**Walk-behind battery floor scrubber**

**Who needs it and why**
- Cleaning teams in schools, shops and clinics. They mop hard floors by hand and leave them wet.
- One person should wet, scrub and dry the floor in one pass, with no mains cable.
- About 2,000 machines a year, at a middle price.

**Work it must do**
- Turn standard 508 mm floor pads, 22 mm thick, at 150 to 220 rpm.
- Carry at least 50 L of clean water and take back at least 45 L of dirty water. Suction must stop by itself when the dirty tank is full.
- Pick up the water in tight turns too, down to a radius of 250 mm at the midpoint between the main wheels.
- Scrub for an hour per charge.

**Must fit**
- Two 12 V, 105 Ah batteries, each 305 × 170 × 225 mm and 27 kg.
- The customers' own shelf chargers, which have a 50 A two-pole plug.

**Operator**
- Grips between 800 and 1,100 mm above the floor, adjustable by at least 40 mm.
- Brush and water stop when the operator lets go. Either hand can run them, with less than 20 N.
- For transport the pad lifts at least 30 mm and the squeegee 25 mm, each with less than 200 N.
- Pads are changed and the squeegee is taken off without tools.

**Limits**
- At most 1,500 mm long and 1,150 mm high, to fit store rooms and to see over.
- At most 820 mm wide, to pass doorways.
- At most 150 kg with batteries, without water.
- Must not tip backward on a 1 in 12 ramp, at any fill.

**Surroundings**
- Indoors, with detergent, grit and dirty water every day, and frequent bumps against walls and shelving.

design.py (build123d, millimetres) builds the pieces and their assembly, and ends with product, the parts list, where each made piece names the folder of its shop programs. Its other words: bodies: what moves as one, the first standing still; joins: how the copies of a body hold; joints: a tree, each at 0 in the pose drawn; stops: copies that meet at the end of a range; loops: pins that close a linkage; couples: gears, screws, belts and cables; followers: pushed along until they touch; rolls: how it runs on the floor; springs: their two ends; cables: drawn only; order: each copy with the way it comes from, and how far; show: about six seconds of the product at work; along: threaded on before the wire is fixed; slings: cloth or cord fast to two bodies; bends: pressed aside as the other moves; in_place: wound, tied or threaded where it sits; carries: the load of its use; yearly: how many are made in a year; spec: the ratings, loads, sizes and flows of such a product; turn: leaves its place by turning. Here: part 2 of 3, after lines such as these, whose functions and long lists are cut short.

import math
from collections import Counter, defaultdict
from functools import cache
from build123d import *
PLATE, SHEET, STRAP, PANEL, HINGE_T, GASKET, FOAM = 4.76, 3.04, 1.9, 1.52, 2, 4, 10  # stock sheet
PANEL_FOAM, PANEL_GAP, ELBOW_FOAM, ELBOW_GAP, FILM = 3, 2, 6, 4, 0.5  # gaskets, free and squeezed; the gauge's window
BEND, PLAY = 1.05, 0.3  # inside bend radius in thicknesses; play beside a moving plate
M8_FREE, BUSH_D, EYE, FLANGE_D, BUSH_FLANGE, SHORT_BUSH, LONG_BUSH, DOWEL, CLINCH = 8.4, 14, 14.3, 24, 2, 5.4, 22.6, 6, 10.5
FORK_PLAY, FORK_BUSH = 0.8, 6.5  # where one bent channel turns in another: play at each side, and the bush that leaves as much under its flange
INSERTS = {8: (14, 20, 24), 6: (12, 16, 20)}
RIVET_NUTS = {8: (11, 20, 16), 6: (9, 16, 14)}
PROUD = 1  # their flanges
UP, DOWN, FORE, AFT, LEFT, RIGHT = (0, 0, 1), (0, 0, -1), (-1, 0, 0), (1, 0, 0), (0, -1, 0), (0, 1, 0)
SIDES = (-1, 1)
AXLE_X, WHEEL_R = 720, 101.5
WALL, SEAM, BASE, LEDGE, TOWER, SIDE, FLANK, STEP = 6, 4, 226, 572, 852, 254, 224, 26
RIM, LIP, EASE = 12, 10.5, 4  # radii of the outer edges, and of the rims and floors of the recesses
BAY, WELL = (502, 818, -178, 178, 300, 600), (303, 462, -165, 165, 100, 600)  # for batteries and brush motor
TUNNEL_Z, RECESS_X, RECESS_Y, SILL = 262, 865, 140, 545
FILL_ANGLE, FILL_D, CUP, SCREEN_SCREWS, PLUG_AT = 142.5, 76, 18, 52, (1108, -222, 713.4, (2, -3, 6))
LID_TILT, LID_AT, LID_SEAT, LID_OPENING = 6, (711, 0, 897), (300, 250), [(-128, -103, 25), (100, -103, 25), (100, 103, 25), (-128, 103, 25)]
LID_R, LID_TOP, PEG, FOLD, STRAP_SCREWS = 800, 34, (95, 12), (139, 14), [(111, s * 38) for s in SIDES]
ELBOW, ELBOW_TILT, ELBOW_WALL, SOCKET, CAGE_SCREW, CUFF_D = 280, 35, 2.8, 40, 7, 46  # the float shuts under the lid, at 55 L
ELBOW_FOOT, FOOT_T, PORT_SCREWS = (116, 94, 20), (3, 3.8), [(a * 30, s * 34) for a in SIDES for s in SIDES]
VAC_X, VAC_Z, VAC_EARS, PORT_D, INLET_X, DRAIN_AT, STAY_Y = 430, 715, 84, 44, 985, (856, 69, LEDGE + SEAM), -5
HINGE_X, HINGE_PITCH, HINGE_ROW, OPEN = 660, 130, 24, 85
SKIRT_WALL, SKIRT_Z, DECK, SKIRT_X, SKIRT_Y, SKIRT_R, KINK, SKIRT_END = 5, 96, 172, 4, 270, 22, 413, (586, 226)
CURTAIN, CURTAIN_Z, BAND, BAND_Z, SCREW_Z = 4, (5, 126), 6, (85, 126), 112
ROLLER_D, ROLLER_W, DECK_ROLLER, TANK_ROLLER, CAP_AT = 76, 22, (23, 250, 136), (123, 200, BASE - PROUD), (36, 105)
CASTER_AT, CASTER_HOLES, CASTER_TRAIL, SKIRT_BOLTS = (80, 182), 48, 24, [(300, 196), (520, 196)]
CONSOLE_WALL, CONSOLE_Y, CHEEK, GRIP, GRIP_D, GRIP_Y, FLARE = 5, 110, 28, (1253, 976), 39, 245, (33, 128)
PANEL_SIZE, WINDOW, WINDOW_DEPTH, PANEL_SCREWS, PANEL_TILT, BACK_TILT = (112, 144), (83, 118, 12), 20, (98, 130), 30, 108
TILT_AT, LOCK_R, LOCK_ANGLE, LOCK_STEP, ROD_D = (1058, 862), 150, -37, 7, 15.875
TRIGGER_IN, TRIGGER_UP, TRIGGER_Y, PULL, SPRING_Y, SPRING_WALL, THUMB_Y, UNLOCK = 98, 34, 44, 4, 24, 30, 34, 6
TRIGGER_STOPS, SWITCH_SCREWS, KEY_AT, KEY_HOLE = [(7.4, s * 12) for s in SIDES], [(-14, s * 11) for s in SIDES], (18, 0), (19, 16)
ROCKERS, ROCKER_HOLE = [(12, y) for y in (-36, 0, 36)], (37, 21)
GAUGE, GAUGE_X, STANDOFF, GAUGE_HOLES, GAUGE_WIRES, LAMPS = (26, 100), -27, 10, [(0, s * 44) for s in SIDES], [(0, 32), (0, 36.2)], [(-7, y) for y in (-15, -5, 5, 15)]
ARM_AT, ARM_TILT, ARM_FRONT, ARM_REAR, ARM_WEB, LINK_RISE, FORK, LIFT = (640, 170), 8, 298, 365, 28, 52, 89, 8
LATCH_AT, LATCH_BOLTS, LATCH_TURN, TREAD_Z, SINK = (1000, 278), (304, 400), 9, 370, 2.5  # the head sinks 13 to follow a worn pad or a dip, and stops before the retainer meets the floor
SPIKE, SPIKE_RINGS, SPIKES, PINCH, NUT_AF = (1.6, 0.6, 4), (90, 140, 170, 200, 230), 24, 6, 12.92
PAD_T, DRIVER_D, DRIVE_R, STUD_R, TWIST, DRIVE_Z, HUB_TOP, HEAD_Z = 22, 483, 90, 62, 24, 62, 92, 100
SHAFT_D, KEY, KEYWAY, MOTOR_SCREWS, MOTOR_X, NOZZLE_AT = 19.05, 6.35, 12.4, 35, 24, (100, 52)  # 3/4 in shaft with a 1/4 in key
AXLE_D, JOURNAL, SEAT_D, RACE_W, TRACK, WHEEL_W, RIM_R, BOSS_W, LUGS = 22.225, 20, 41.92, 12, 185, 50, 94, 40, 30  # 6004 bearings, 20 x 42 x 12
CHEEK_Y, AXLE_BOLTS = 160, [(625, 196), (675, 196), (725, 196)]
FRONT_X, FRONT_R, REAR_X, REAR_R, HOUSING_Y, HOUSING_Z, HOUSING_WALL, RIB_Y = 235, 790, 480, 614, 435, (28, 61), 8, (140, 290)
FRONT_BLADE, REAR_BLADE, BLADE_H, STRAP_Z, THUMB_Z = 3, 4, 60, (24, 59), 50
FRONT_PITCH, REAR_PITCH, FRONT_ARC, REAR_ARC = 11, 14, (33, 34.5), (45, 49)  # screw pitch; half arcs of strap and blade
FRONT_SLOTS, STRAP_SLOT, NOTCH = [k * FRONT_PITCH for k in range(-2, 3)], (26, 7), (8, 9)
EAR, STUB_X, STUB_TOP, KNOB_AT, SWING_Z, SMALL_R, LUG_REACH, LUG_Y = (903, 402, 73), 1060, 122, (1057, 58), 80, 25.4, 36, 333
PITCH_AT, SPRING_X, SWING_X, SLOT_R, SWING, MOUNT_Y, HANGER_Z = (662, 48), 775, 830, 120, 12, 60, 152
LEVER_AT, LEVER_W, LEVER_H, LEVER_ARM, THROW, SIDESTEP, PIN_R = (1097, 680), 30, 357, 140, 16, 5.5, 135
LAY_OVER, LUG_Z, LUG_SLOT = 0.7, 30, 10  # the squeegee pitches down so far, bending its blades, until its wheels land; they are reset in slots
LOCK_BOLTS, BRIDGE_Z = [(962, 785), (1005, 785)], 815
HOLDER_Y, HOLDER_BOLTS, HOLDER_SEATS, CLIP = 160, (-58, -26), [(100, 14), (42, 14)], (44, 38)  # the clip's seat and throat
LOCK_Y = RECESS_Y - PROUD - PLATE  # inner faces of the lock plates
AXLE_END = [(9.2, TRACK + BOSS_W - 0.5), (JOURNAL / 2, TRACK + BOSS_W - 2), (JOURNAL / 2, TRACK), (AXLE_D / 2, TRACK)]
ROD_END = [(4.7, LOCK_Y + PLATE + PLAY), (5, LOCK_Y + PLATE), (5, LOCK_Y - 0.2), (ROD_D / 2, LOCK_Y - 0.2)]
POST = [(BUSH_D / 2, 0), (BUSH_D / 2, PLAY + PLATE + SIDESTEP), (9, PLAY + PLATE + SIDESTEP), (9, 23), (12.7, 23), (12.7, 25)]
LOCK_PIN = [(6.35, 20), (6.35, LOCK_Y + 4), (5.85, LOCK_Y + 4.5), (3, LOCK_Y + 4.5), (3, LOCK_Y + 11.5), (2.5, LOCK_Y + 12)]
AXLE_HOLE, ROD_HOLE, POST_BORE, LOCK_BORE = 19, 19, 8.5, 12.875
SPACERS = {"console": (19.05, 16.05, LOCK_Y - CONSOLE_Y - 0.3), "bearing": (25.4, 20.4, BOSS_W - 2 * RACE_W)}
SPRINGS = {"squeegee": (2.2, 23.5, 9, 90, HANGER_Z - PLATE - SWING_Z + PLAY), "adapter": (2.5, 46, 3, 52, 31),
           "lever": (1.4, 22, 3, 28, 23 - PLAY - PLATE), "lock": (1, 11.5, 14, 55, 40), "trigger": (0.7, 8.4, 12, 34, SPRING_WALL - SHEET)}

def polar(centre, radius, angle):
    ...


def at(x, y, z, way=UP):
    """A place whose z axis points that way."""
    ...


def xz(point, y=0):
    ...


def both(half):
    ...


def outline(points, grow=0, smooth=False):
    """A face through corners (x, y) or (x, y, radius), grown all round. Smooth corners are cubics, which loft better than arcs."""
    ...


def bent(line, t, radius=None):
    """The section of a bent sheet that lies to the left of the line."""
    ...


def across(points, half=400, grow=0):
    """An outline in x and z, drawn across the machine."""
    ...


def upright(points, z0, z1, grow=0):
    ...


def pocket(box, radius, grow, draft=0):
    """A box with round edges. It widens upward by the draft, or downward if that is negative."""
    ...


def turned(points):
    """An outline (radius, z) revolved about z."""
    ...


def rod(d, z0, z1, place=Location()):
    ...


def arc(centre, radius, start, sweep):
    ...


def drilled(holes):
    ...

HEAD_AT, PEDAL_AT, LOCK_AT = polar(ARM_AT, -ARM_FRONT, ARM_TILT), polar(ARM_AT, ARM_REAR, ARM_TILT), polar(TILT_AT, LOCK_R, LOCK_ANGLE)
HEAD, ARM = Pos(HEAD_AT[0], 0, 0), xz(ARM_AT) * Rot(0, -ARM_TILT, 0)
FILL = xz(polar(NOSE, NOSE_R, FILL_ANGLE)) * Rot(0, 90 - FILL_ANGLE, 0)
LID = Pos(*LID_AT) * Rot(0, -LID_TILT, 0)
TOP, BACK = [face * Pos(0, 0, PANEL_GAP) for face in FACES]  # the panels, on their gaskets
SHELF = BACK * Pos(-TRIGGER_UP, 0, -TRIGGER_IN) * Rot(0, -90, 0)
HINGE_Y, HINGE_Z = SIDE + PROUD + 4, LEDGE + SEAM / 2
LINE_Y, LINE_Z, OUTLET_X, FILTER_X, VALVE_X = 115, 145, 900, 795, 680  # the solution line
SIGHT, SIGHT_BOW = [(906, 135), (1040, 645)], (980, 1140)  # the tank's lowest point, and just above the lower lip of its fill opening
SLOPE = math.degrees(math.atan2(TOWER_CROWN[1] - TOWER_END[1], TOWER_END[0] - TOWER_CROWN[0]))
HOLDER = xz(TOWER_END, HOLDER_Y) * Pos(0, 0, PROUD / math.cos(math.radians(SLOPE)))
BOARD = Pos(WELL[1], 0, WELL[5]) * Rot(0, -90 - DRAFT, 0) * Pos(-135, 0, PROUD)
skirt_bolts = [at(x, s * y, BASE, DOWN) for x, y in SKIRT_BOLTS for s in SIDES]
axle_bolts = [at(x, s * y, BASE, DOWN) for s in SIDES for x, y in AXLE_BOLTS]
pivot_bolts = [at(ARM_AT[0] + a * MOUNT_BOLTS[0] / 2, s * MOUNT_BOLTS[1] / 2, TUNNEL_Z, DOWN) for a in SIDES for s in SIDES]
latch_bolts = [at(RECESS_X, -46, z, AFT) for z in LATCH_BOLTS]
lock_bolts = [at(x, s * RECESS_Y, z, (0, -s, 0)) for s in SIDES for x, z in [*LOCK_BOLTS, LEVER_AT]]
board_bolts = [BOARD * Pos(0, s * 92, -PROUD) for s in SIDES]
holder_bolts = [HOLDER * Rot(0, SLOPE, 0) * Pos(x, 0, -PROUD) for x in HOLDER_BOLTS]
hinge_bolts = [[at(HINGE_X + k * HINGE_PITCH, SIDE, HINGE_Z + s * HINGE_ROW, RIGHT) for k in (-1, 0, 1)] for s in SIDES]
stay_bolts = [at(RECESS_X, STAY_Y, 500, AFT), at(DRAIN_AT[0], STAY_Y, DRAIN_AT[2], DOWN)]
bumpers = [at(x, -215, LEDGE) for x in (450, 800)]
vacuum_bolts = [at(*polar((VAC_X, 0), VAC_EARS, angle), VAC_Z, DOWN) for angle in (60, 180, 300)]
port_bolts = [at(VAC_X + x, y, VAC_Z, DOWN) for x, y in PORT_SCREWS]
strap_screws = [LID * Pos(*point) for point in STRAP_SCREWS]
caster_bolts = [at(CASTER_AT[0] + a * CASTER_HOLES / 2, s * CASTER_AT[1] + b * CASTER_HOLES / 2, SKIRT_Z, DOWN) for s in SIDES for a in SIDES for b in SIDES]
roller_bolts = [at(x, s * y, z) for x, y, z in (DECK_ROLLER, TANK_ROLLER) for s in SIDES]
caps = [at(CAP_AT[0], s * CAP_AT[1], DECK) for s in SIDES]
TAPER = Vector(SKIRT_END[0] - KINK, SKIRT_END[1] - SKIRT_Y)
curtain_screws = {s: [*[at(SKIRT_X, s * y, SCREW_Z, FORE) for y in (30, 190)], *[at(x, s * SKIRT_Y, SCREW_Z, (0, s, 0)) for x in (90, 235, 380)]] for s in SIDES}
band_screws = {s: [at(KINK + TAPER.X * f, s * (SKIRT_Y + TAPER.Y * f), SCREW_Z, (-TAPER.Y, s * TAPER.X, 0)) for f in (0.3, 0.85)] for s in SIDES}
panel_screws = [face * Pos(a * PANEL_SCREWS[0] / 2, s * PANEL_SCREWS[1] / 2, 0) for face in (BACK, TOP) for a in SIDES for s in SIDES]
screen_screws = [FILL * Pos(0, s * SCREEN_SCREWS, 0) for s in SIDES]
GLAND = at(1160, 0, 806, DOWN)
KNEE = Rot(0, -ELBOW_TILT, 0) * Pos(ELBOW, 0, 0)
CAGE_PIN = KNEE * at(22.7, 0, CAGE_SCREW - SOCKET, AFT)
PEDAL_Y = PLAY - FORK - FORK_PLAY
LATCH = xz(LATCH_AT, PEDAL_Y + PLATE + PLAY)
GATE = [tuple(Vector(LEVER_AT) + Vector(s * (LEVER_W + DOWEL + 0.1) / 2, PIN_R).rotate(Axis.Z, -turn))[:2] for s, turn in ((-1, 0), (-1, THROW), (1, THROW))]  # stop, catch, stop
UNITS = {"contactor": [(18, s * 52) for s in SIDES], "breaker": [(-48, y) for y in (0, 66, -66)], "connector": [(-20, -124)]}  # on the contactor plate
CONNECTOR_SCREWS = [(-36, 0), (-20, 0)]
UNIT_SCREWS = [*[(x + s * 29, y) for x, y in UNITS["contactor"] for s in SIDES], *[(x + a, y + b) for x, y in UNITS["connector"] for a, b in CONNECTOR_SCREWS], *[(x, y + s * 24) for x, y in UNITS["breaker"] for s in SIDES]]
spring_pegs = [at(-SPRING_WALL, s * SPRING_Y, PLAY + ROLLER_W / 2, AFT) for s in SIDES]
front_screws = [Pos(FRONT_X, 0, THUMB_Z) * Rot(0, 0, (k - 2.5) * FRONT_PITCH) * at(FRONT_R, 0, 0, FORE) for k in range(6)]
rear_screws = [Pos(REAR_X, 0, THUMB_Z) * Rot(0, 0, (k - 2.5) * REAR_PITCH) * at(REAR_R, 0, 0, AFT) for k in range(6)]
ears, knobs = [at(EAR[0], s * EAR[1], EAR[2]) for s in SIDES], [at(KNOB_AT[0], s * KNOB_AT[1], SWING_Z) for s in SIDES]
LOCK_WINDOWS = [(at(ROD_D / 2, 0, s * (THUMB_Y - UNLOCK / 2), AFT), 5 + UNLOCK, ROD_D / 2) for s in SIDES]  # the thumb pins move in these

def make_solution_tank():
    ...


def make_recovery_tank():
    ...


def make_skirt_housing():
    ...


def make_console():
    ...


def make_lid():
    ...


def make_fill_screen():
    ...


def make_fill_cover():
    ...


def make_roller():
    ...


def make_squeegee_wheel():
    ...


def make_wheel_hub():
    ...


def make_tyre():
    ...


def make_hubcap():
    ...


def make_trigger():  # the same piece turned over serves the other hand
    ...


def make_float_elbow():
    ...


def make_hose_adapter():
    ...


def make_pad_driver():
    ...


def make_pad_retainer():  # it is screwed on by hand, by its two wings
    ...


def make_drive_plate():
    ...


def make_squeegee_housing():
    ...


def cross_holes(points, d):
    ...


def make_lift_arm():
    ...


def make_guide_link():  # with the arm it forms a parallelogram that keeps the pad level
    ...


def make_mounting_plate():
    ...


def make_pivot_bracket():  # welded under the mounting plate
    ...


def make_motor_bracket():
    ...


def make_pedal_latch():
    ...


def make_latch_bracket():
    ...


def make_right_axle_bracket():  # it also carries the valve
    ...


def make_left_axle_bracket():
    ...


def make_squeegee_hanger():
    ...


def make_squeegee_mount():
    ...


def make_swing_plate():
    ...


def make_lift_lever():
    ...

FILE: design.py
def make_lock_plate():
    with BuildPart() as p:
        with BuildSketch():
            add(outline([(943, 767, 8), (943, 803, 8), (1040, 812, 10), (1040, 882, 17), (1076, 882, 17), (1084, 834, 10), (1166, 822, 15), (1203, 772, 20), (1160, 720, 20), (1114, 658, 16), (1078, 658, 16), (1040, 767, 20)]))
            SlotArc(arc(TILT_AT, LOCK_R, LOCK_ANGLE - 2 * LOCK_STEP, 2 * LOCK_STEP), 6.6, mode=Mode.SUBTRACT)  # the lock pin's tip stays in it
            for spots, d in ([polar(TILT_AT, LOCK_R, LOCK_ANGLE - k * LOCK_STEP) for k in range(3)], 13), ([TILT_AT], 10.2), ([*LOCK_BOLTS, LEVER_AT], M8_FREE), (GATE, DOWEL):
                with Locations(*spots):
                    Circle(d / 2, mode=Mode.SUBTRACT)
        extrude(amount=PLATE)
    return p.part


def make_adapter_bridge():
    with BuildPart() as p:
        with BuildSketch(Plane.YZ):
            add(bent([(LOCK_Y, -46), (LOCK_Y, 0), (-LOCK_Y, 0), (-LOCK_Y, -46)], SHEET))
        extrude(amount=38, both=True)
        Hole(19.6)
        add(cross_holes([(x - INLET_X, z - BRIDGE_Z) for x, z in LOCK_BOLTS], 9), mode=Mode.SUBTRACT)
    return p.part


def make_hose_holder():  # carries the flow knob, and clips the drain hose's end above the dirty water
    (hose, y), (seat, throat) = HOLDER_SEATS[0], CLIP
    with BuildPart() as p:
        with BuildSketch(Plane.XZ):
            add(bent([polar((0, 0), HOLDER_BOLTS[0] - 11, -SLOPE), (0, 0), (hose + 30, 0)], SHEET))
        extrude(amount=60, both=True)
        add(upright([(-90, -14), (12, -14), (50, y - 33, 30), (hose + 26, y - 33, 5), (hose + 26, y + 33, 5), (36, y + 33, 20), (12, 14), (-90, 14)], -1, 30), mode=Mode.INTERSECT)
        with BuildSketch():
            with Locations(HOLDER_SEATS[1]):
                Circle(8)
            with Locations(HOLDER_SEATS[0]):
                Circle(seat / 2)
                add(outline(both([(0, throat / 2), (15, throat / 2), (30, throat / 2 + 6)])))
        extrude(amount=SHEET, mode=Mode.SUBTRACT)
        add([rod(6.6, 0, 6, HOLDER.inverse() * place) for place in holder_bolts], mode=Mode.SUBTRACT)
    return p.part


def make_contactor_plate():
    with BuildPart() as p:
        with BuildSketch():
            with Locations((-8, -21)):
                RectangleRounded(126, 248, 8)
            with Locations(*[(BOARD.inverse() * place).position for place in board_bolts]):
                Circle(3.3, mode=Mode.SUBTRACT)
            with Locations(*UNIT_SCREWS):
                Circle(2.5, mode=Mode.SUBTRACT)
        extrude(amount=SHEET)
    return p.part


def panel_blank():
    with BuildSketch() as s:
        RectangleRounded(*PANEL_SIZE, 5)
        with GridLocations(*PANEL_SCREWS, 2, 2):
            Circle(2.25, mode=Mode.SUBTRACT)
    return s.sketch


def make_switch_panel():
    with BuildPart() as p:
        with BuildSketch():
            add(panel_blank())
            with Locations(*ROCKERS):
                Rectangle(*ROCKER_HOLE, mode=Mode.SUBTRACT)
            for spots, d in (LAMPS, 5.4), (GAUGE_HOLES, 4.2):
                with Locations(*[(GAUGE_X + x, y) for x, y in spots]):
                    Circle(d / 2, mode=Mode.SUBTRACT)
        extrude(amount=PANEL)
    return p.part


def make_rear_panel():
    hole = Circle(KEY_HOLE[0] / 2) & Rectangle(*KEY_HOLE)
    with BuildPart() as p:
        with BuildSketch():
            add(panel_blank())
            with Locations(KEY_AT):  # two flats keep the key switch from turning
                add(hole, mode=Mode.SUBTRACT)
        extrude(amount=PANEL)
    return p.part


def make_trigger_bracket():  # spot welded to the rear panel
    with BuildPart() as p:
        with BuildSketch(Plane.XZ):
            add(bent([(-SPRING_WALL, 24), (-SPRING_WALL, -SHEET), (TRIGGER_IN - SHEET, -SHEET), (TRIGGER_IN - SHEET, -26)], SHEET))
        extrude(amount=56, both=True)
        with BuildSketch():
            for spots, d in ([(0, s * TRIGGER_Y) for s in SIDES], CLINCH), (TRIGGER_STOPS, DOWEL), (SWITCH_SCREWS, 3):
                with Locations(*spots):
                    Circle(d / 2)
        extrude(amount=-SHEET, mode=Mode.SUBTRACT)
        add([rod(DOWEL, 0, SHEET, place) for place in spring_pegs], mode=Mode.SUBTRACT)
    return p.part


def make_wheel_lug():
    with BuildPart() as p:
        with BuildSketch():
            add(outline([(-LUG_REACH, -2), (-12, -17, 11), (12, -17, 11), (12, 17, 11), (-LUG_REACH + 8, 26, 5), (-LUG_REACH, 26)]))
            SlotCenterToCenter(LUG_SLOT, M8_FREE, rotation=90, mode=Mode.SUBTRACT)
        extrude(amount=SHEET)
    return p.part


def arc_strip(centre, radius, t, heights, half, screws):
    with BuildPart() as p:
        with BuildSketch(Plane(Pos(centre, 0) * Rot(90, -half, 0))):
            with Locations((radius, heights[0])):
                Rectangle(t, heights[1] - heights[0], align=(Align.MIN, Align.MIN))
        revolve(axis=Axis((centre, 0, 0), UP), revolution_arc=2 * half)
        add([rod(6.6, -1, 9, place) for place in screws], mode=Mode.SUBTRACT)
    return p.part


def make_front_strap():
    with BuildPart() as p:
        add(arc_strip(FRONT_X, FRONT_R - FRONT_BLADE - STRAP, STRAP, STRAP_Z, FRONT_ARC[0], front_screws))
        with BuildSketch(*[Plane(Pos(FRONT_X, 0, THUMB_Z) * Rot(0, 0, angle) * Plane.YZ.offset(FRONT_R).location) for angle in FRONT_SLOTS]):
            SlotOverall(*STRAP_SLOT)
        extrude(amount=-9, mode=Mode.SUBTRACT)
    return p.part


def make_rear_strap():
    return arc_strip(REAR_X, REAR_R + REAR_BLADE, STRAP, STRAP_Z, REAR_ARC[0], rear_screws)


# Rubber and foam, cut from sheet
def make_front_blade():
    with BuildPart() as p:
        add(arc_strip(FRONT_X, FRONT_R - FRONT_BLADE, FRONT_BLADE, (0, BLADE_H), FRONT_ARC[1], front_screws))
        with BuildSketch(*[Plane(Pos(FRONT_X, 0) * Rot(0, 0, angle) * Plane.YZ.offset(FRONT_R + 1).location) for angle in FRONT_SLOTS]):  # water gets in here
            Rectangle(NOTCH[0], 2 * NOTCH[1])
        extrude(amount=-6, mode=Mode.SUBTRACT)
    return p.part

def make_rear_blade():
    return arc_strip(REAR_X, REAR_R, REAR_BLADE, (0, BLADE_H), REAR_ARC[1], rear_screws)


def skirt_strip(out, t, heights, screws):
    """The right half of a strip that runs round the skirt housing."""
    kink = Vector(KINK + out * math.tan(math.atan2(-TAPER.Y, TAPER.X) / 2), SKIRT_Y + out)
    with BuildPart() as p:
        with BuildSketch(Plane.XY.offset(heights[0])):
            add(bent([(SKIRT_X - out, 1), (SKIRT_X - out, SKIRT_Y + out), kink, kink + TAPER], t, SKIRT_R + out))
        extrude(amount=heights[1] - heights[0])
        add([rod(5.5, -1, 12, place) for place in screws], mode=Mode.SUBTRACT)
    return p.part


def make_right_curtain():
    return skirt_strip(0, CURTAIN, CURTAIN_Z, curtain_screws[1] + band_screws[1])


def make_left_curtain():
    return make_right_curtain().mirror(Plane.XZ)


def make_right_band():  # self-adhesive, over the curtain's screws
    return skirt_strip(CURTAIN, BAND, BAND_Z, band_screws[1])


def make_left_band():
    return make_right_band().mirror(Plane.XZ)


def make_lid_gasket():  # it lies in the seat under the hinge's screws; the vacuum draws the lid down on it
    with BuildPart() as p:
        with BuildSketch():
            RectangleRounded(LID_SEAT[0] - 2 * EASE, LID_SEAT[1] - 2 * EASE, 30)
            add(outline(LID_OPENING), mode=Mode.SUBTRACT)
            with Locations(*STRAP_SCREWS):
                Circle(2.5, mode=Mode.SUBTRACT)
        extrude(amount=GASKET)
    return p.part


def make_lid_hinge():  # a folded rubber strap
    with BuildPart() as p:
        with BuildSketch(Plane.XZ):
            add(bent([(102, GASKET), (FOLD[0] + 1, GASKET), (FOLD[0] + 1, 17), (PEG[0] - 9, 17)], HINGE_T))
        extrude(amount=46, both=True)
        add([upright([(70, s * 22), (124, s * 22), (124, s * 60), (70, s * 60)], 12, 20) for s in SIDES], mode=Mode.SUBTRACT)
        add([*[rod(4.5, 0, 8, Pos(*point)) for point in STRAP_SCREWS], *[rod(4.8, 15, 17, Pos(PEG[0], s * PEG[1])) for s in SIDES]], mode=Mode.SUBTRACT)
    return p.part


def ring(outer, inner, height, start=0):
    with BuildPart() as p:
        with BuildSketch(Plane.XY.offset(start)):
            Circle(outer / 2)
            Circle(inner / 2, mode=Mode.SUBTRACT)
        extrude(amount=height)
    return p.part


def make_motor_seal():
    return ring(142, 106, FOAM)


def make_elbow_gasket():  # closed-cell
    with BuildPart() as p:
        with BuildSketch():
            RectangleRounded(*ELBOW_FOOT)
            RectangleRounded(78, PORT_D + 2, 20, mode=Mode.SUBTRACT)
            with Locations(*PORT_SCREWS):
                Circle(3, mode=Mode.SUBTRACT)
        extrude(amount=ELBOW_FOAM)
    return p.part


def make_panel_gasket():
    with BuildPart() as p:
        with BuildSketch():
            add(panel_blank())
            RectangleRounded(WINDOW[0] + 5, WINDOW[1] + 2, WINDOW[2], mode=Mode.SUBTRACT)
        extrude(amount=PANEL_FOAM)
    return p.part


def make_gauge_window():  # clear self-adhesive film over the lamps
    with BuildPart() as p:
        with BuildSketch():
            RectangleRounded(20, 56, 4)
        extrude(amount=FILM)
    return p.part


def make_adapter_seal():
    return ring(68, 36, FOAM)


# Round pieces
def flanged_bush(length):
    with BuildPart() as p:
        with BuildSketch(Plane.XZ):
            Polygon((M8_FREE / 2, 0), (BUSH_D / 2, 0), (BUSH_D / 2, length), (FLANGE_D / 2, length), (FLANGE_D / 2, length + BUSH_FLANGE), (M8_FREE / 2, length + BUSH_FLANGE), align=None)
        revolve(axis=Axis.Z)
    return p.part


def make_pivot_bush():
    return flanged_bush(SHORT_BUSH)


def make_fork_bush():
    return flanged_bush(FORK_BUSH)


def make_roller_bush():
    return flanged_bush(LONG_BUSH)


def shaft(profile):
    """A turned piece from its outside (radius, z)."""
    with BuildPart() as p:
        with BuildSketch(Plane.XZ):
            Polygon((0, profile[0][1]), *profile, (0, profile[-1][1]), align=None)
        revolve(axis=Axis.Z)
    return p.part


def make_axle():
    with BuildPart() as p:
        add(shaft([*[(r, -z) for r, z in AXLE_END], *AXLE_END[::-1]]))
        add([rod(8, -AXLE_HOLE, 0, at(0, 0, s * AXLE_END[0][1], (0, 0, s))) for s in SIDES], mode=Mode.SUBTRACT)
    return p.part


def make_console_rod():
    with BuildPart() as p:
        add(shaft([*[(r, -z) for r, z in ROD_END], *ROD_END[::-1]]))
        add([rod(6, -ROD_HOLE, 0, at(0, 0, s * ROD_END[0][1], (0, 0, s))) for s in SIDES], mode=Mode.SUBTRACT)
    return p.part


def make_lever_post():
    with BuildPart() as p:
        add(shaft(POST))
        Hole(POST_BORE / 2)
    return p.part


def make_lock_pin():
    with BuildPart() as p:
        add(shaft(LOCK_PIN))
        add(rod(5, -7, 7, at(0, 0, THUMB_Y, AFT)), mode=Mode.SUBTRACT)
    return p.part


def make_lock_tube():
    with BuildPart() as p:
        add(ring(ROD_D, LOCK_BORE, 2 * LOCK_Y - 1, 0.5 - LOCK_Y))
        add(drilled(LOCK_WINDOWS), mode=Mode.SUBTRACT)
    return p.part


def make_console_spacer():
    return ring(*SPACERS["console"])


def make_bearing_spacer():
    return ring(*SPACERS["bearing"])


def spring(name):
    wire, outer, _, _, fitted = SPRINGS[name]
    return ring(outer, outer - 2 * wire, fitted)


def make_squeegee_spring():
    return spring("squeegee")


def make_adapter_spring():
    return spring("adapter")


def make_lever_spring():
    return spring("lever")


def make_lock_spring():
    return spring("lock")


def make_trigger_spring():
    return spring("trigger")


def make_gauge_board():
    with BuildPart() as p:
        with BuildSketch():
            Rectangle(*GAUGE)
            with Locations(*GAUGE_HOLES):
                Circle(1.6, mode=Mode.SUBTRACT)
        extrude(amount=1.6)
    return p.part


# Bought parts, to their outside sizes
def block(x0, x1, y0, y1, z0, z1):
    return Solid.make_box(x1 - x0, y1 - y0, z1 - z0, Plane((x0, y0, z0)))


def unit(solids, holes=()):
    with BuildPart() as p:
        add(solids)
        if holes:
            add(holes, mode=Mode.SUBTRACT)
    return p.part


def hexagon(flats, z0, z1):
    return upright([polar((0, 0), flats / math.sqrt(3), 60 * k) for k in range(6)], z0, z1)


@cache
def bolt(d, length):
    flats, head = {5: (8, 3.5), 6: (10, 4), 8: (13, 5.3), 10: (16, 6.4)}[d]
    return unit([hexagon(flats, 0, head), rod(d, -length, 0)])


@cache
def nut(d):
    flats, height, top = {5: (8, 4.7, 6.2), 8: (13, 6.8, 9.2)}[d]
    return unit([hexagon(flats, 0, height), rod(flats - 1, 0, top)], [rod(d, 0, top)])


@cache
def screw(d, length, head=None, height=None):
    """A pan head with a cross recess."""
    r, h = (head or 1.9 * d) / 2, height or 0.78 * d
    cross = [block(-a, a, -b, b, h / 2, h) for a, b in ((d / 2, d / 10), (d / 10, d / 2))]
    return unit([turned([(0, -length), (d / 2, -length), (d / 2, 0), (r, 0), (r, h / 2), (r - h / 2, h), (0, h)])], cross)


@cache
def insert(d, sizes):
    hole, length, flange = sizes
    return unit([rod(hole, -length, 0), rod(flange, 0, PROUD)], [rod(d, 2 - length, PROUD)])


def winged(d, length, span, height):
    return unit([rod(d, -length, 0), rod(2.2 * d, 0, height - 3), upright(both([(-span / 2, 3, 2.5), (span / 2, 3, 2.5)]), 4, height)])


def barb_elbow(rise):
    """A spin-weld elbow in a 14 hole, with a round flange and a barb for a 12 hose along x."""
    return unit([rod(14, -8, 0), rod(26, 0, 2), hexagon(20, 0, 4), rod(16, 0, rise + 8), rod(12.7, 0, 34, at(0, 0, rise, AFT))], [rod(8, -8, rise + 4), rod(8, 0, 34, at(0, 0, rise, AFT))])


def barbed(d, wall, length):
    """A shank whose barb snaps behind a wall."""
    return turned([(0, 0), (d / 2, 0), (d / 2, -wall), (d / 2 + 0.4, -wall), (d / 2, -wall - 3), (d / 2, -length), (0, -length)])


def posts(spots, z, d=4):
    return [rod(d, z, z + 6, Pos(*spot)) for spot in spots]


def tabbed(solids, spots):
    """A unit on a flange with two screw holes."""
    (x0, y0), (x1, y1) = spots
    return unit([block(x0 - 7, x1 + 7, y0 - 7, y1 + 7, 0, 3), *solids], [rod(5.5, 0, 3, Pos(*spot)) for spot in spots])


def hinge_leaf(s):
    spans = [(-160, -54), (54, 160)] if s < 0 else [(-53.5, 53.5)]
    along, face = at(0, 0, 0, AFT), SIDE + PROUD - HINGE_Y
    knuckles = [*[rod(8, a, b, along) for a, b in spans], *[block(a, b, face, face + 2, *sorted((0, s * 6))) for a, b in spans]]
    holes = [rod(6.6, -9, 9, at(k * HINGE_PITCH, 0, s * HINGE_ROW, RIGHT)) for k in (-1, 0, 1)]
    leaf = block(-160, 160, face, face + 2, *sorted((s * 5, s * 35)))
    return unit([leaf, *knuckles, rod(4, -160, 160, along)], holes) if s < 0 else unit([leaf, *knuckles], [*holes, rod(4.1, -60, 60, along)])


def stay():
    (x0, y, z0), (x1, _, z1) = [(place * Pos(0, 0, PROUD)).position for place in stay_bolts]
    with BuildPart() as p:
        with BuildSketch(Plane.XZ.offset(-y)):
            add(bent([(x0, z0 + 12), (x0, 355), (x0 + 34, 355), (x0 + 34, z1), (x1 - 12, z1)], 2, 8))
        extrude(amount=12.5, both=True)
        add([rod(6.6, 0, 4, place) for place in stay_bolts], mode=Mode.SUBTRACT)
    return p.part


def sight_tube():
    """It bows from barb to barb; pulled off the upper one and laid down, it drains the tank."""
    (x0, z0), (x1, z1) = SIGHT
    with BuildPart() as p:
        with BuildLine(Plane.XZ):
            FilletPolyline((x0 + 14, z0), (SIGHT_BOW[0], z0), (SIGHT_BOW[1], z1), (x1 + 14, z1), radius=45)
        with BuildSketch(Plane((x0 + 14, 0, z0), z_dir=AFT)):
            Circle(8.5)
            Circle(6, mode=Mode.SUBTRACT)
        sweep()
    return p.part


def lever_grip():
    with BuildPart() as p:
        with Locations((0, -58, LEVER_H - PLATE / 2)):
            Box(LEVER_W + 5, 90, PLATE + 5)
        fillet(p.edges(), 2.4)
        add([rod(9, -LEVER_W / 2, LEVER_W / 2, at(0, y, LEVER_H - PLATE - 4, AFT)) for y in (-34, -56, -78, -98)])  # finger ridges
        add(block(0.4 - LEVER_W / 2, LEVER_W / 2 - 0.4, -100, 0, LEVER_H - PLATE + 0.1, LEVER_H - 0.1), mode=Mode.SUBTRACT)
    return p.part


def on(places, rise, piece):
    """Copies of a piece, each that far out from its place."""
    return [place * Pos(0, 0, rise) * piece for place in places]


def under(places, depth, piece):
    return [place * Pos(0, 0, -depth) * Rot(180, 0, 0) * piece for place in places]


# Where the pieces stand
AXLE, LEVER, PEDAL = Pos(AXLE_X, 0, WHEEL_R), xz(LEVER_AT, PLAY - LOCK_Y), xz(PEDAL_AT, PEDAL_Y)
MOTOR, VACUUM, ELBOW_AT = HEAD * Pos(0, 0, HEAD_Z + PLATE), Pos(VAC_X, 0, VAC_Z - 7) * Rot(0, 0, -120), Pos(VAC_X, 0, VAC_Z + WALL + ELBOW_GAP)
HORN = VACUUM * Pos(-54, -85, -45)  # the mouth of the vacuum motor's outlet
CAGE = ELBOW_AT * KNEE * Pos(0, 0, -SOCKET)
GAUGE_AT = TOP * Pos(GAUGE_X, 0, PANEL - STANDOFF - 1.6)
CUFF_AT, KNOB = [HOLDER * Pos(x, y, SHEET) for x, y in HOLDER_SEATS]
NOZZLE, VALVE = MOTOR * Pos(*NOZZLE_AT), Pos(VALVE_X, LINE_Y, LINE_Z)
SIGHT_Y = 16 - RECESS_Y
LUG_X = [FRONT_X + math.sqrt((FRONT_R - FRONT_BLADE - STRAP) ** 2 - (LUG_Y + SHEET) ** 2) - LUG_REACH, REAR_X + math.sqrt((REAR_R + REAR_BLADE + STRAP) ** 2 - (LONG_BUSH / 2) ** 2) + LUG_REACH]
wheels = [at(AXLE_X, s * TRACK, WHEEL_R, (0, s, 0)) for s in SIDES]
casters = [Pos(CASTER_AT[0], s * CASTER_AT[1], 0) for s in SIDES]
rollers = [*[place * Pos(0, 0, PROUD) for place in roller_bolts], *ears]
SMALL_Z = [SMALL_R + (x - PITCH_AT[0]) * math.tan(math.radians(LAY_OVER)) for x in LUG_X]  # the blades reach 3 to 5 below the wheels
small_wheels = [*[at(LUG_X[0], s * LUG_Y, SMALL_Z[0], (0, -s, 0)) for s in SIDES], at(LUG_X[1], LONG_BUSH / 2, SMALL_Z[1], LEFT)]
lugs = [*[Pos(LUG_X[0], y, LUG_Z) * Rot(0, 0, 180) * Rot(90, 0, 0) for y in (-LUG_Y - SHEET, LUG_Y)], Pos(LUG_X[1], LONG_BUSH / 2 + SHEET, LUG_Z) * Rot(90, 0, 0)]
pivots = [  # each on the face of its fixed plate: 1-2 link on the frame and the head, 3 pedal, 4 latch pin, 5-6 swing
    *[at(x, FORK, z + LINK_RISE, RIGHT) for x, z in (ARM_AT, HEAD_AT)], at(PEDAL_AT[0], PEDAL_Y - PLAY, PEDAL_AT[1], RIGHT), LATCH * at(0, 0, 0, LEFT),
    *[at(SWING_X + r, 0, SWING_Z - PLAY) for r in (0, SLOT_R)]]
forks = [  # likewise, numbered on after the studs: 10-11 arm on the frame, 12-13 on the head, 14-15 squeegee pitch
    *[at(x, s * FORK, z, (0, s, 0)) for x, z in (ARM_AT, HEAD_AT) for s in SIDES], *[at(PITCH_AT[0], s * (MOUNT_Y + FORK_PLAY), PITCH_AT[1], (0, -s, 0)) for s in SIDES]]
seats = [at(SPRING_X, 0, SWING_Z - PLAY), at(SPRING_X, 0, HANGER_Z - PLATE, DOWN)]  # a nut centres each end of the squeegee spring
studs = [HEAD * Pos(*polar((0, 0), STUD_R, 120 * k), DRIVE_Z) for k in range(3)]
triggers = [SHELF * Pos(0, s * TRIGGER_Y, 0) for s in SIDES]
lock_pins = [Plane((LOCK_AT[0], 0, LOCK_AT[1]), AFT, (0, s, 0)).location for s in SIDES]
batteries = [Pos((BAY[0] + BAY[1]) / 2, s * 86, BAY[4]) * Rot(0, 0, 90 + s * 90) for s in SIDES]
units = {name: [BOARD * Pos(x, y, SHEET) for x, y in spots] for name, spots in UNITS.items()}
rockers, KEY_SWITCH = [TOP * Pos(x, y, PANEL) for x, y in ROCKERS], BACK * Pos(*KEY_AT, PANEL)
rod_ends = [at(TILT_AT[0], s * ROD_END[0][1], TILT_AT[1], (0, s, 0)) for s in SIDES]
hoses = [at(x, LINE_Y, LINE_Z, AFT) for x in (FILTER_X + 24, VALVE_X + 22)]
cuffs = [at(STUB_X, 0, STUB_TOP - 30), at(INLET_X, 0, BRIDGE_Z - SHEET, DOWN), at(*DRAIN_AT, DOWN) * Pos(0, 0, 10)]
BATTERY_POSTS, COIL_POSTS, PLUG_POSTS = [(s * 125, 0) for s in SIDES], [(0, -13), (0, 13), (-13, 0), (13, 0)], [(x, y) for x in (44, -4) for y in (-9, 9)]
PAIR, MOTOR_POSTS, VACUUM_POSTS = [(-6, 0), (6, 0)], [(MOTOR_X + 30, s * 15) for s in SIDES], [(20, s * 15) for s in SIDES]

if __name__ == "__main__":
    O = Location()
    bush, long_bush, outer_ring, inner_ring = make_pivot_bush(), make_roller_bush(), ring(42, 27.6, RACE_W), ring(27, JOURNAL, RACE_W)
    trigger, elbow, washer, small_washer, clamp = make_trigger(), barb_elbow(RECESS_Y - LINE_Y), ring(24, M8_FREE, 2), ring(18, 6.4, 1.6), ring(19, 17, 8)
    breaker = tabbed([block(-11, 11, -16, 16, 0, 18), *posts(PAIR, 18)], [(0, -24), (0, 24)])
    assembly = Compound(children=[
        O * make_solution_tank(),  # Solution tank-1
        O * make_recovery_tank(),  # Recovery tank-1
        *on(skirt_bolts + axle_bolts + pivot_bolts + latch_bolts + lock_bolts, 0, insert(8, INSERTS[8])),  # Tank insert M8

        *on(board_bolts + hinge_bolts[0] + stay_bolts[:1] + bumpers + holder_bolts, 0, insert(6, INSERTS[6])),  # Tank insert M6
        *on(vacuum_bolts + hinge_bolts[1] + stay_bolts[1:], 0, insert(6, INSERTS[6])),  # Recovery insert
        FILL * make_fill_screen(),  # Fill screen-1
        *on(screen_screws, 0, turned([(0, -10), (1.75, -10), (1.75, 1.05), (3.5, 2.8), (0, 2.8)])),  # Screen screw
        FILL * make_fill_cover(),  # Fill cover-1
        at(*PLUG_AT) * unit([rod(25, -14, 0), rod(32, 0, 4), block(-15, 15, -3, 3, 4, 10)]),  # Fill plug-1
        *on(bumpers, PROUD, unit([rod(6, -10, 0), rod(20, 0, SEAM - PROUD)])),  # Tank bumper
        Pos(HINGE_X, HINGE_Y, HINGE_Z) * hinge_leaf(-1),  # Fixed hinge leaf-1
        Pos(HINGE_X, HINGE_Y, HINGE_Z) * hinge_leaf(1),  # Moving hinge leaf-1
        *on(hinge_bolts[0] + hinge_bolts[1], PROUD + 2, bolt(6, 16)),  # Hinge screw
        O * stay(),  # Tank stay-1
        *on(stay_bolts, PROUD + 2, small_washer),  # Stay washer
        *on(stay_bolts, PROUD + 3.6, bolt(6, 16)),  # Stay screw
        LID * make_lid(),  # Lid-1
        LID * make_lid_gasket(),  # Lid gasket-1
        LID * make_lid_hinge(),  # Lid hinge-1
        *on(strap_screws, GASKET + HINGE_T, screw(4.2, 16)),  # Lid screw
        VACUUM * Pos(0, 0, -3) * make_motor_seal(),  # Motor seal-1
        VACUUM * unit([turned([(0, -165), (46, -165), (46, -70), (65, -70), (72.5, -62), (72.5, 0), (0, 0)]), *posts(VACUUM_POSTS, -171), rod(36, 0, 85, at(-54, 0, -45, LEFT)),
                       *[Rot(0, 0, angle) * block(70, VAC_EARS + 8, -7, 7, -54, 6) for angle in (60, 180, 300)]],
                      [rod(38, -60, 0), rod(30, 0, 85, at(-54, 0, -45, LEFT)), block(-54, 0, -12, 0, -55, -35), *[rod(6.6, -60, 6, Pos(*polar((0, 0), VAC_EARS, angle))) for angle in (60, 180, 300)]]),  # Vacuum motor-1
        *on(vacuum_bolts, 61, bolt(6, 70)),  # Vacuum screw
        HORN * unit([rod(43, -16, 30, at(0, 0, 0, LEFT)), *[Pos(0, -30, 0) * part for part in (Solid.make_sphere(21.5), rod(43, -50, 0))]],
                    [rod(35.5, -16, 30, at(0, 0, 0, LEFT)), *[Pos(0, -30, 0) * part for part in (Solid.make_sphere(17.75), rod(35.5, -50, 0))]]),  # Exhaust elbow-1
        HORN * at(0, 0, 0, LEFT) * ring(45, 43, 8, -12),  # Exhaust clamp-1
        ELBOW_AT * Pos(0, 0, -(ELBOW_GAP + ELBOW_FOAM) / 2) * make_elbow_gasket(),  # Elbow gasket-1
        ELBOW_AT * make_float_elbow(),  # Float elbow-1
        *on(port_bolts, 0, ring(12, 5, 1.5)),  # Sealing washer
        *on(port_bolts, 1.5, bolt(5, 25)),  # Elbow screw
        *under(port_bolts, WALL + ELBOW_GAP + 3.3, nut(5)),  # Elbow nut
        ELBOW_AT * CAGE_PIN * screw(3.5, 9.5),  # Cage screw-1
        CAGE * unit([rod(39.4, 0, 15), rod(58, -100, 0)], [rod(32, -3, 15), rod(54, -97, -3), rod(2.6, 10, 21, at(0, 0, CAGE_SCREW, AFT)), *[Rot(0, 0, angle) * block(-30, 30, -7, 7, -88, -12) for angle in (0, 60, 120)]]),  # Float cage-1
        CAGE * Pos(0, 0, -72) * Solid.make_sphere(25),  # Float ball-1
        at(*DRAIN_AT, DOWN) * unit([rod(35, -WALL, 0), rod(50, 0, 4), rod(37.5, 0, 42)], [rod(30, -WALL, 42)]),  # Drain barb-1
        *on(cuffs, 0, ring(CUFF_D, 35.5, 46)),  # Hose cuff
        CUFF_AT * unit([rod(CUFF_D, -30, 26), rod(54, 0, 6)], [rod(35.5, -30, 26)]),  # Drain cuff-1
        *on([CUFF_AT], 6, unit([rod(38, 0, 20), rod(48, 20, 24), block(-22, 22, -3, 3, 24, 34)])),  # Drain plug-1
        O * make_skirt_housing(),  # Skirt housing-1
        *on(roller_bolts, 0, insert(8, RIVET_NUTS[8])),  # Roller insert
        *on(caster_bolts, 0, insert(6, RIVET_NUTS[6])),  # Caster insert
        *on(skirt_bolts, PROUD + SKIRT_WALL, washer),  # Skirt washer
        *on(skirt_bolts, PROUD + SKIRT_WALL + 2, bolt(8, 20)),  # Skirt screw
        *on(caps, 0, unit([barbed(10, SKIRT_WALL, 9), rod(16, 0, 2)], [rod(8, -9, 0)])),  # Hole cap
        *on(casters, SKIRT_Z - PROUD, unit([upright(both([(-33, 33, 6), (33, 33, 6)]), -2.5, 0), rod(44, -8, 0), rod(12, -16, 0), rod(18, -18, -15.1)],
                                           [rod(6.6, -3, 0, Pos(a * CASTER_HOLES / 2, b * CASTER_HOLES / 2)) for a in SIDES for b in SIDES])),  # Caster plate
        *on(casters, 0, unit([rod(44, 82, 86.9), across([(-22, 83), (32, 83), (CASTER_TRAIL + 10, 28, 8), (CASTER_TRAIL - 8, 28, 8)], 15.5)], [block(-40, 60, -12.5, 12.5, 0, 80), rod(12.2, 70, 90)])
            + rod(8, -15, 15, at(CASTER_TRAIL, 0, 38, RIGHT))),  # Caster fork
        *[place * at(CASTER_TRAIL, 0, 38, RIGHT) * turned([(4.1, -12), (35, -12), (38, -9), (38, 9), (35, 12), (4.1, 12)]) for place in casters],  # Caster wheel
        *on(caster_bolts, PROUD + 2.5, bolt(6, 16)),  # Caster screw
        O * make_left_curtain(),  # Left curtain-1
        O * make_right_curtain(),  # Right curtain-1
        *on(curtain_screws[-1] + curtain_screws[1], CURTAIN - 1.2, screw(4.8, 13, 14, 1.2)),  # Curtain screw
        O * make_left_band(),  # Left band-1
        O * make_right_band(),  # Right band-1
        *on(band_screws[-1] + band_screws[1], CURTAIN + BAND, screw(4.8, 22)),  # Band screw
        *on(rollers, 0, make_roller()),  # Roller
        *on(rollers + small_wheels + triggers, 0, long_bush),  # Roller bush
        *on(rollers[:4], LONG_BUSH + BUSH_FLANGE, bolt(8, 40)),  # Deck roller screw
        *on(ears + triggers, LONG_BUSH + BUSH_FLANGE, bolt(8, 35)),  # Roller screw
        AXLE * Rot(90, 0, 0) * make_axle(),  # Axle-1
        AXLE * make_left_axle_bracket(),  # Left axle bracket-1
        AXLE * make_right_axle_bracket(),  # Right axle bracket-1
        AXLE * make_squeegee_hanger(),  # Squeegee hanger-1
        *on(axle_bolts, PROUD + PLATE, bolt(8, 20)),  # Axle screw
        *on(wheels, 0, make_wheel_hub()),  # Wheel hub
        *on(wheels, 0, make_tyre()),  # Tyre
        *on(wheels, WHEEL_W, make_hubcap()),  # Hubcap
        *on(wheels, 0, outer_ring) + on(wheels, BOSS_W - RACE_W, outer_ring),  # Outer ring
        *on(wheels, 0, inner_ring) + on(wheels, BOSS_W - RACE_W, inner_ring),  # Inner ring
        *on(wheels, RACE_W, make_bearing_spacer()),  # Bearing spacer
        *on(wheels, BOSS_W, washer),  # Wheel washer
        *on(wheels, BOSS_W + 2, bolt(8, 16)),  # Wheel screw
        Pos(ARM_AT[0], 0, TUNNEL_Z - PROUD - PLATE) * make_mounting_plate(),  # Mounting plate-1
        xz(ARM_AT) * make_pivot_bracket(),  # Pivot bracket-1
        *on(pivot_bolts + latch_bolts, PROUD + PLATE, bolt(8, 20)),  # Bracket screw
        ARM * make_lift_arm(),  # Lift arm-1
        Pos(0, FORK + PLAY, LINK_RISE) * ARM * at(-ARM_FRONT / 2, 0, 0) * Rot(-90, 0, 0) * make_guide_link(),  # Guide link-1
        PEDAL * make_pedal_latch(),  # Pedal latch-1
        PEDAL * block(-24, 52, 10, 60, TREAD_Z - PEDAL_AT[1], TREAD_Z - PEDAL_AT[1] + 3),  # Pedal pad-1
        LATCH * make_latch_bracket(),  # Latch bracket-1
        *on(pivots + studs, 0, bush),  # Pivot bush
        *on(forks, 0, make_fork_bush()),  # Fork bush
        *on(pivots + studs, SHORT_BUSH + BUSH_FLANGE, bolt(8, 25)) + on(forks, FORK_BUSH + BUSH_FLANGE, bolt(8, 25)),  # Pivot screw
        *under(pivots, PLATE, nut(8)) + under(studs, 3, nut(8)) + under(forks, PLATE, nut(8)),  # Pivot nut
        HEAD * make_motor_bracket(),  # Motor bracket-1
        MOTOR * unit([Pos(MOTOR_X, 0) * turned([(0, 0), (70, 0), (70, 64), (58, 70), (58, 260), (0, 260)]), *posts(MOTOR_POSTS, 260)],
                     [rod(25.1, 0, 30), *[rod(10, 0, 20, Pos(*polar((0, 0), MOTOR_SCREWS, 45 + 90 * k))) for k in range(4)]]),  # Brush motor-1
        HEAD * unit([rod(SHAFT_D - 0.03, DRIVE_Z + 1, HUB_TOP), rod(25, HUB_TOP, HEAD_Z + PLATE + 30)], [rod(8, DRIVE_Z, DRIVE_Z + 24), block(KEYWAY - KEY - 0.1, 10, -KEY / 2, KEY / 2, DRIVE_Z + 3, DRIVE_Z + 28)]),  # Motor shaft-1
        *under([MOTOR * Pos(*polar((0, 0), MOTOR_SCREWS, 45 + 90 * k)) for k in range(4)], PLATE, bolt(10, 20)),  # Motor screw
        HEAD * block(KEYWAY - KEY - 0.1, KEYWAY - 0.1, -KEY / 2, KEY / 2, DRIVE_Z + 3, DRIVE_Z + 28),  # Key-1
        *on([HEAD], DRIVE_Z, make_drive_plate()),  # Drive plate-1
        *under([HEAD], -DRIVE_Z, ring(25, M8_FREE, 4)),  # Drive washer-1
        *under([HEAD], 4 - DRIVE_Z, bolt(8, 20)),  # Drive screw-1
        *on([HEAD], PAD_T, make_pad_driver()),  # Pad driver-1
        HEAD * turned([(65.5, 0), (254, 0), (254, PAD_T), (42, PAD_T), (42, PAD_T - PINCH), (65.5, PAD_T - PINCH)]),  # Pad-1
        *on([HEAD], PAD_T, make_pad_retainer()),  # Pad retainer-1
        *under([HEAD], 3 - PAD_T, bolt(8, 20)),  # Retainer screw-1
        *on([HEAD], PAD_T + 4, nut(8)),  # Retainer nut-1
        Pos(OUTLET_X, RECESS_Y, LINE_Z) * Rot(0, 0, 180) * Rot(-90, 0, 0) * elbow,  # Outlet elbow-1
        *on(hoses, 0, ring(17, 12, 69)),  # Solution hose
        *on(hoses, 4, clamp) + on(hoses, 57, clamp) + on([at(SIGHT[0][0], SIGHT_Y, SIGHT[0][1], AFT)], 18, clamp),  # Hose clamp
        Pos(FILTER_X, LINE_Y, LINE_Z) * unit([rod(42, -58, 14), rod(12, -44, 44, at(0, 0, 0, AFT))], [rod(36, -54, 8), rod(8, -44, 44, at(0, 0, 0, AFT))]),  # Filter-1
        VALVE * unit([block(-20, 20, -14, CHEEK_Y - LINE_Y, -14, 14), rod(12, -42, 42, at(0, 0, 0, AFT)), rod(30, 14, 50), *posts(PAIR, 50)],
                     [rod(8, -42, 42, at(0, 0, 0, AFT)), rod(14.1, -14, 10), *[rod(5, -14, 0, at(s * 11, CHEEK_Y - LINE_Y, 0, RIGHT)) for s in SIDES]]),  # Valve-1
        VALVE * unit([rod(14, -14, 10), rod(8, -30, -14)], [rod(8, -9, 9, at(0, 0, 0, AFT))]),  # Valve stem-1
        *on([VALVE * at(s * 11, CHEEK_Y - LINE_Y, 0, RIGHT) for s in SIDES], PLATE, bolt(5, 16)),  # Valve screw
        NOZZLE * unit([rod(10, -16, 0), rod(16, 0, 22), rod(12, 0, 30, at(0, 0, 14, AFT))], [rod(7, -16, 17), rod(7, 0, 30, at(0, 0, 14, AFT))]),  # Nozzle-1
        *[xz(point, -RECESS_Y) * Rot(-90, 0, 0) * barb_elbow(SIGHT_Y + RECESS_Y) for point in SIGHT],  # Sight elbow
        Pos(0, SIGHT_Y, 0) * sight_tube(),  # Sight tube-1
        xz(PITCH_AT) * make_squeegee_mount(),  # Squeegee mount-1
        Pos(SWING_X, 0, SWING_Z) * make_swing_plate(),  # Swing plate-1
        *on(seats[:1], 0, make_squeegee_spring()),  # Squeegee spring-1
        *under(seats, PLATE, bolt(8, 16)),  # Seat screw
        *on(seats, 0, nut(8)),  # Seat nut
        O * make_squeegee_housing(),  # Squeegee housing-1
        O * make_front_blade(),  # Front blade-1
        O * make_rear_blade(),  # Rear blade-1
        O * make_front_strap(),  # Front strap-1
        O * make_rear_strap(),  # Rear strap-1
        *on(front_screws, FRONT_BLADE + STRAP, winged(6, 14, 24, 13)) + on(rear_screws, REAR_BLADE + STRAP, winged(6, 14, 24, 13)),  # Thumb screw
        *on(lugs, 0, make_wheel_lug()),  # Wheel lug
        *on(small_wheels, 0, make_squeegee_wheel()),  # Squeegee wheel
        *on(small_wheels, LONG_BUSH + BUSH_FLANGE, bolt(8, 40)),  # Lug screw
        *under(small_wheels, SHEET, nut(8)),  # Lug nut
        *on(knobs, PLATE, winged(8, 20, 40, 26)),  # Squeegee knob
        *[Pos(0, y, 0) * Rot(90, 0, 0) * make_lock_plate() for y in (-LOCK_Y, LOCK_Y + PLATE)],  # Lock plate
        Pos(INLET_X, 0, BRIDGE_Z) * make_adapter_bridge(),  # Adapter bridge-1
        *on(lock_bolts[:2] + lock_bolts[3:5], PROUD + PLATE + SHEET, bolt(8, 20)) + on(lock_bolts[5:], PROUD + PLATE, bolt(8, 20)),  # Lock plate screw
        Pos(INLET_X, 0, TOWER + SEAM - 7) * make_hose_adapter(),  # Hose adapter-1
        Pos(INLET_X, 0, TOWER + SEAM - 7) * make_adapter_seal(),  # Adapter seal-1
        Pos(INLET_X, 0, BRIDGE_Z) * make_adapter_spring(),  # Adapter spring-1

        HOLDER * make_hose_holder(),  # Hose holder-1
        *on(holder_bolts, PROUD + SHEET, bolt(6, 16)),  # Holder screw
        KNOB * unit([barbed(16, SHEET, 24), rod(46, 0, 4), *posts([(19, -6), (-6, 19)], 4)], [rod(8.1, -20, 4)]),  # Flow control-1
        KNOB * unit([rod(8, -20, 4), rod(26, 4, 20), block(0, 26, -4, 4, 6, 20)]),  # Flow knob-1
        LEVER * make_lift_lever(),  # Lift lever-1
        LEVER * lever_grip(),  # Lever grip-1
        *on(lock_bolts[2:3], PROUD + PLATE, make_lever_post()),  # Lever post-1
        *on(lock_bolts[2:3], PROUD + 2 * PLATE + PLAY, make_lever_spring()),  # Lever spring-1
        *on(lock_bolts[2:3], PROUD + PLATE + POST[-1][1], bolt(8, 40)),  # Lever screw-1
        *on([at(x, -LOCK_Y, z, RIGHT) for x, z in GATE[::2]], -PLATE, rod(DOWEL, 0, 16)),  # Lever stop
        at(GATE[1][0], -LOCK_Y - PLATE, GATE[1][1], RIGHT) * rod(DOWEL, 0, 10),  # Lever catch-1
        O * make_console(),  # Console-1
        at(TILT_AT[0], 0, TILT_AT[1], RIGHT) * make_console_rod(),  # Console rod-1
        *on(rod_ends, 0, small_washer),  # Rod washer
        *on(rod_ends, 1.6, bolt(6, 16)),  # Rod screw
        *on([at(TILT_AT[0], s * CONSOLE_Y, TILT_AT[1], (0, s, 0)) for s in SIDES], 0, make_console_spacer()),  # Console spacer
        lock_pins[1] * make_lock_tube(),  # Lock tube-1
        *on(lock_pins, 0, make_lock_pin()),  # Lock pin
        *on(lock_pins[1:], -20, make_lock_spring()),  # Lock spring-1
        *[place * at(20, 0, THUMB_Y, AFT) * unit([rod(5, -25, 0), rod(8.5, 0, 5)], [hexagon(4, 2.5, 5)]) for place in lock_pins],  # Thumb pin
        TOP * make_switch_panel(),  # Switch panel-1
        BACK * make_rear_panel(),  # Rear panel-1
        *on([TOP, BACK], -PANEL_FOAM, make_panel_gasket()),  # Panel gasket
        TOP * Pos(GAUGE_X + LAMPS[0][0], 0, PANEL) * make_gauge_window(),  # Gauge window-1
        *on(panel_screws, PANEL, screw(4.2, 13)),  # Panel screw
        SHELF * make_trigger_bracket(),  # Trigger bracket-1
        *under(triggers, SHEET, unit([rod(CLINCH, -2.2, 0), rod(12.7, 0, 5.5)], [rod(8, -3, 6)])),  # Clinch nut
        *[place * Pos(0, 0, PLAY + ROLLER_W / 2) * Rot(turn, 0, 0) * trigger for place, turn in zip(triggers, (180, 0))],  # Trigger
        *on([SHELF * place for place in spring_pegs], SHEET, make_trigger_spring()),  # Trigger spring
        *on([SHELF * place for place in spring_pegs] + [SHELF * Pos(x, y, -SHEET) for x, y in TRIGGER_STOPS], 0, rod(DOWEL, 0, 10)),  # Trigger pin
        SHELF * unit([block(-22, -3.1, -14, 14, 0, 10), *[rod(3, 10, 16, Pos(-19, s * 4)) for s in SIDES]], [block(-10, 0, -4.1, 4.1, 2.9, 8.1), *[rod(3.2, 0, 10, Pos(*spot)) for spot in SWITCH_SCREWS]]),  # Trigger switch-1
        SHELF * block(-6.9, 0, -4, 4, 3, 8),  # Switch button-1
        *on([SHELF * Pos(*spot) for spot in SWITCH_SCREWS], 10, screw(3, 16)),  # Switch screw
        *on(rockers, 0, unit([block(-18.5, 18.5, -10.5, 10.5, -22, 0), block(-21, 21, -12, 12, 0, 3), across([(-16, 3), (16, 3), (16, 5), (0, 6), (-16, 11)], 9),
                              across([(-19, -PANEL), (-18.5, -6), (18.5, -6), (19, -PANEL)], 6), *posts(PAIR, -28, 3)])),  # Rocker switch
        KEY_SWITCH * unit([barbed(KEY_HOLE[0], PANEL, 30) & block(-20, 20, -KEY_HOLE[1] / 2, KEY_HOLE[1] / 2, -30, 0), rod(25, 0, 5), block(-11, 11, -1.2, 1.2, 5, 30), *posts(PAIR, -36, 3)]),  # Key switch-1
        GAUGE_AT * make_gauge_board(),  # Gauge board-1
        *under([TOP * Pos(GAUGE_X + x, y) for x, y in GAUGE_HOLES], -PANEL, ring(4.2, 3, STANDOFF)),  # Standoff
        *under([GAUGE_AT * Pos(x, y) for x, y in GAUGE_HOLES], 0, screw(3, 6)),  # Board screw
        GLAND * unit([barbed(20, CONSOLE_WALL + 0.3, 9), hexagon(24, 0, 6), rod(22, 6, 22)], [rod(13, -9, 22)]),  # Cable gland-1
        *on(batteries, 0, unit([pocket((-152.5, 152.5, -85, 85, 0, 209), 6, 0), *[rod(16, 209, 225, Pos(*spot)) for spot in BATTERY_POSTS]])),  # Battery
        BOARD * make_contactor_plate(),  # Contactor plate-1
        *on(board_bolts, PROUD + SHEET, bolt(6, 16)),  # Plate screw
        *on(units["contactor"], 0, tabbed([rod(42, 0, 46), *posts(COIL_POSTS, 46, 5)], [(-29, 0), (29, 0)])),  # Contactor
        *on(units["breaker"][:2], 0, breaker),  # Motor breaker
        *on(units["breaker"][2:], 0, breaker),  # Control breaker-1
        *on(units["connector"], 0, tabbed([block(-13, 28, -18, 18, 0, 16), *posts(PLUG_POSTS[2:], 16, 8)], CONNECTOR_SCREWS) - block(12, 28, -15, 15, 3, 13)),  # Main connector-1
        *on(units["connector"], 0, unit([block(12, 28, -15, 15, 3, 13), block(28, 60, -18, 18, 0, 16), *posts(PLUG_POSTS[:2], 16, 8)])),  # Battery plug-1
        *on([BOARD * Pos(*spot) for spot in UNIT_SCREWS], SHEET + 3, screw(5, 6)),  # Unit screw
    ])


def made(material, finish, *names, **more):
    return {name: {"folder": name.lower().replace(" ", "_"), "material": material, "finish": finish, **more} for name in names}


def bought(what, *names, **more):
    return {name: {"bought": what, **more} for name in names}


def thread(d, pitch, z0, z1, male=True, x=0, y=0):
    return {"male": male, "d": d, "pitch": pitch, "from": [x, y, z0], "to": [x, y, z1]}


def rivet_nut(d, pitch, *names):
    return bought(f"closed-end rivet nut M{d}", *names, material=INOX, finish=STEEL, threads=[thread(d, pitch, PROUD, 2 - RIVET_NUTS[d][1], False)])


def weld_insert(d, pitch, *names):
    return bought(f"blind spin-weld insert M{d}, brass thread in polyethylene", *names, material="HDPE", finish=GREY, threads=[thread(d, pitch, PROUD, 2 - INSERTS[d][1], False)])


def n(name, *numbers):
    """Copies by number; n(name, 1, ..., 4) gives a run."""
    return [f"{name}-{k}" for k in (range(numbers[0], numbers[2] + 1) if ... in numbers else numbers or [1])]


def each(*names, k=1):
    return [f"{name}-{k}" for name in names]
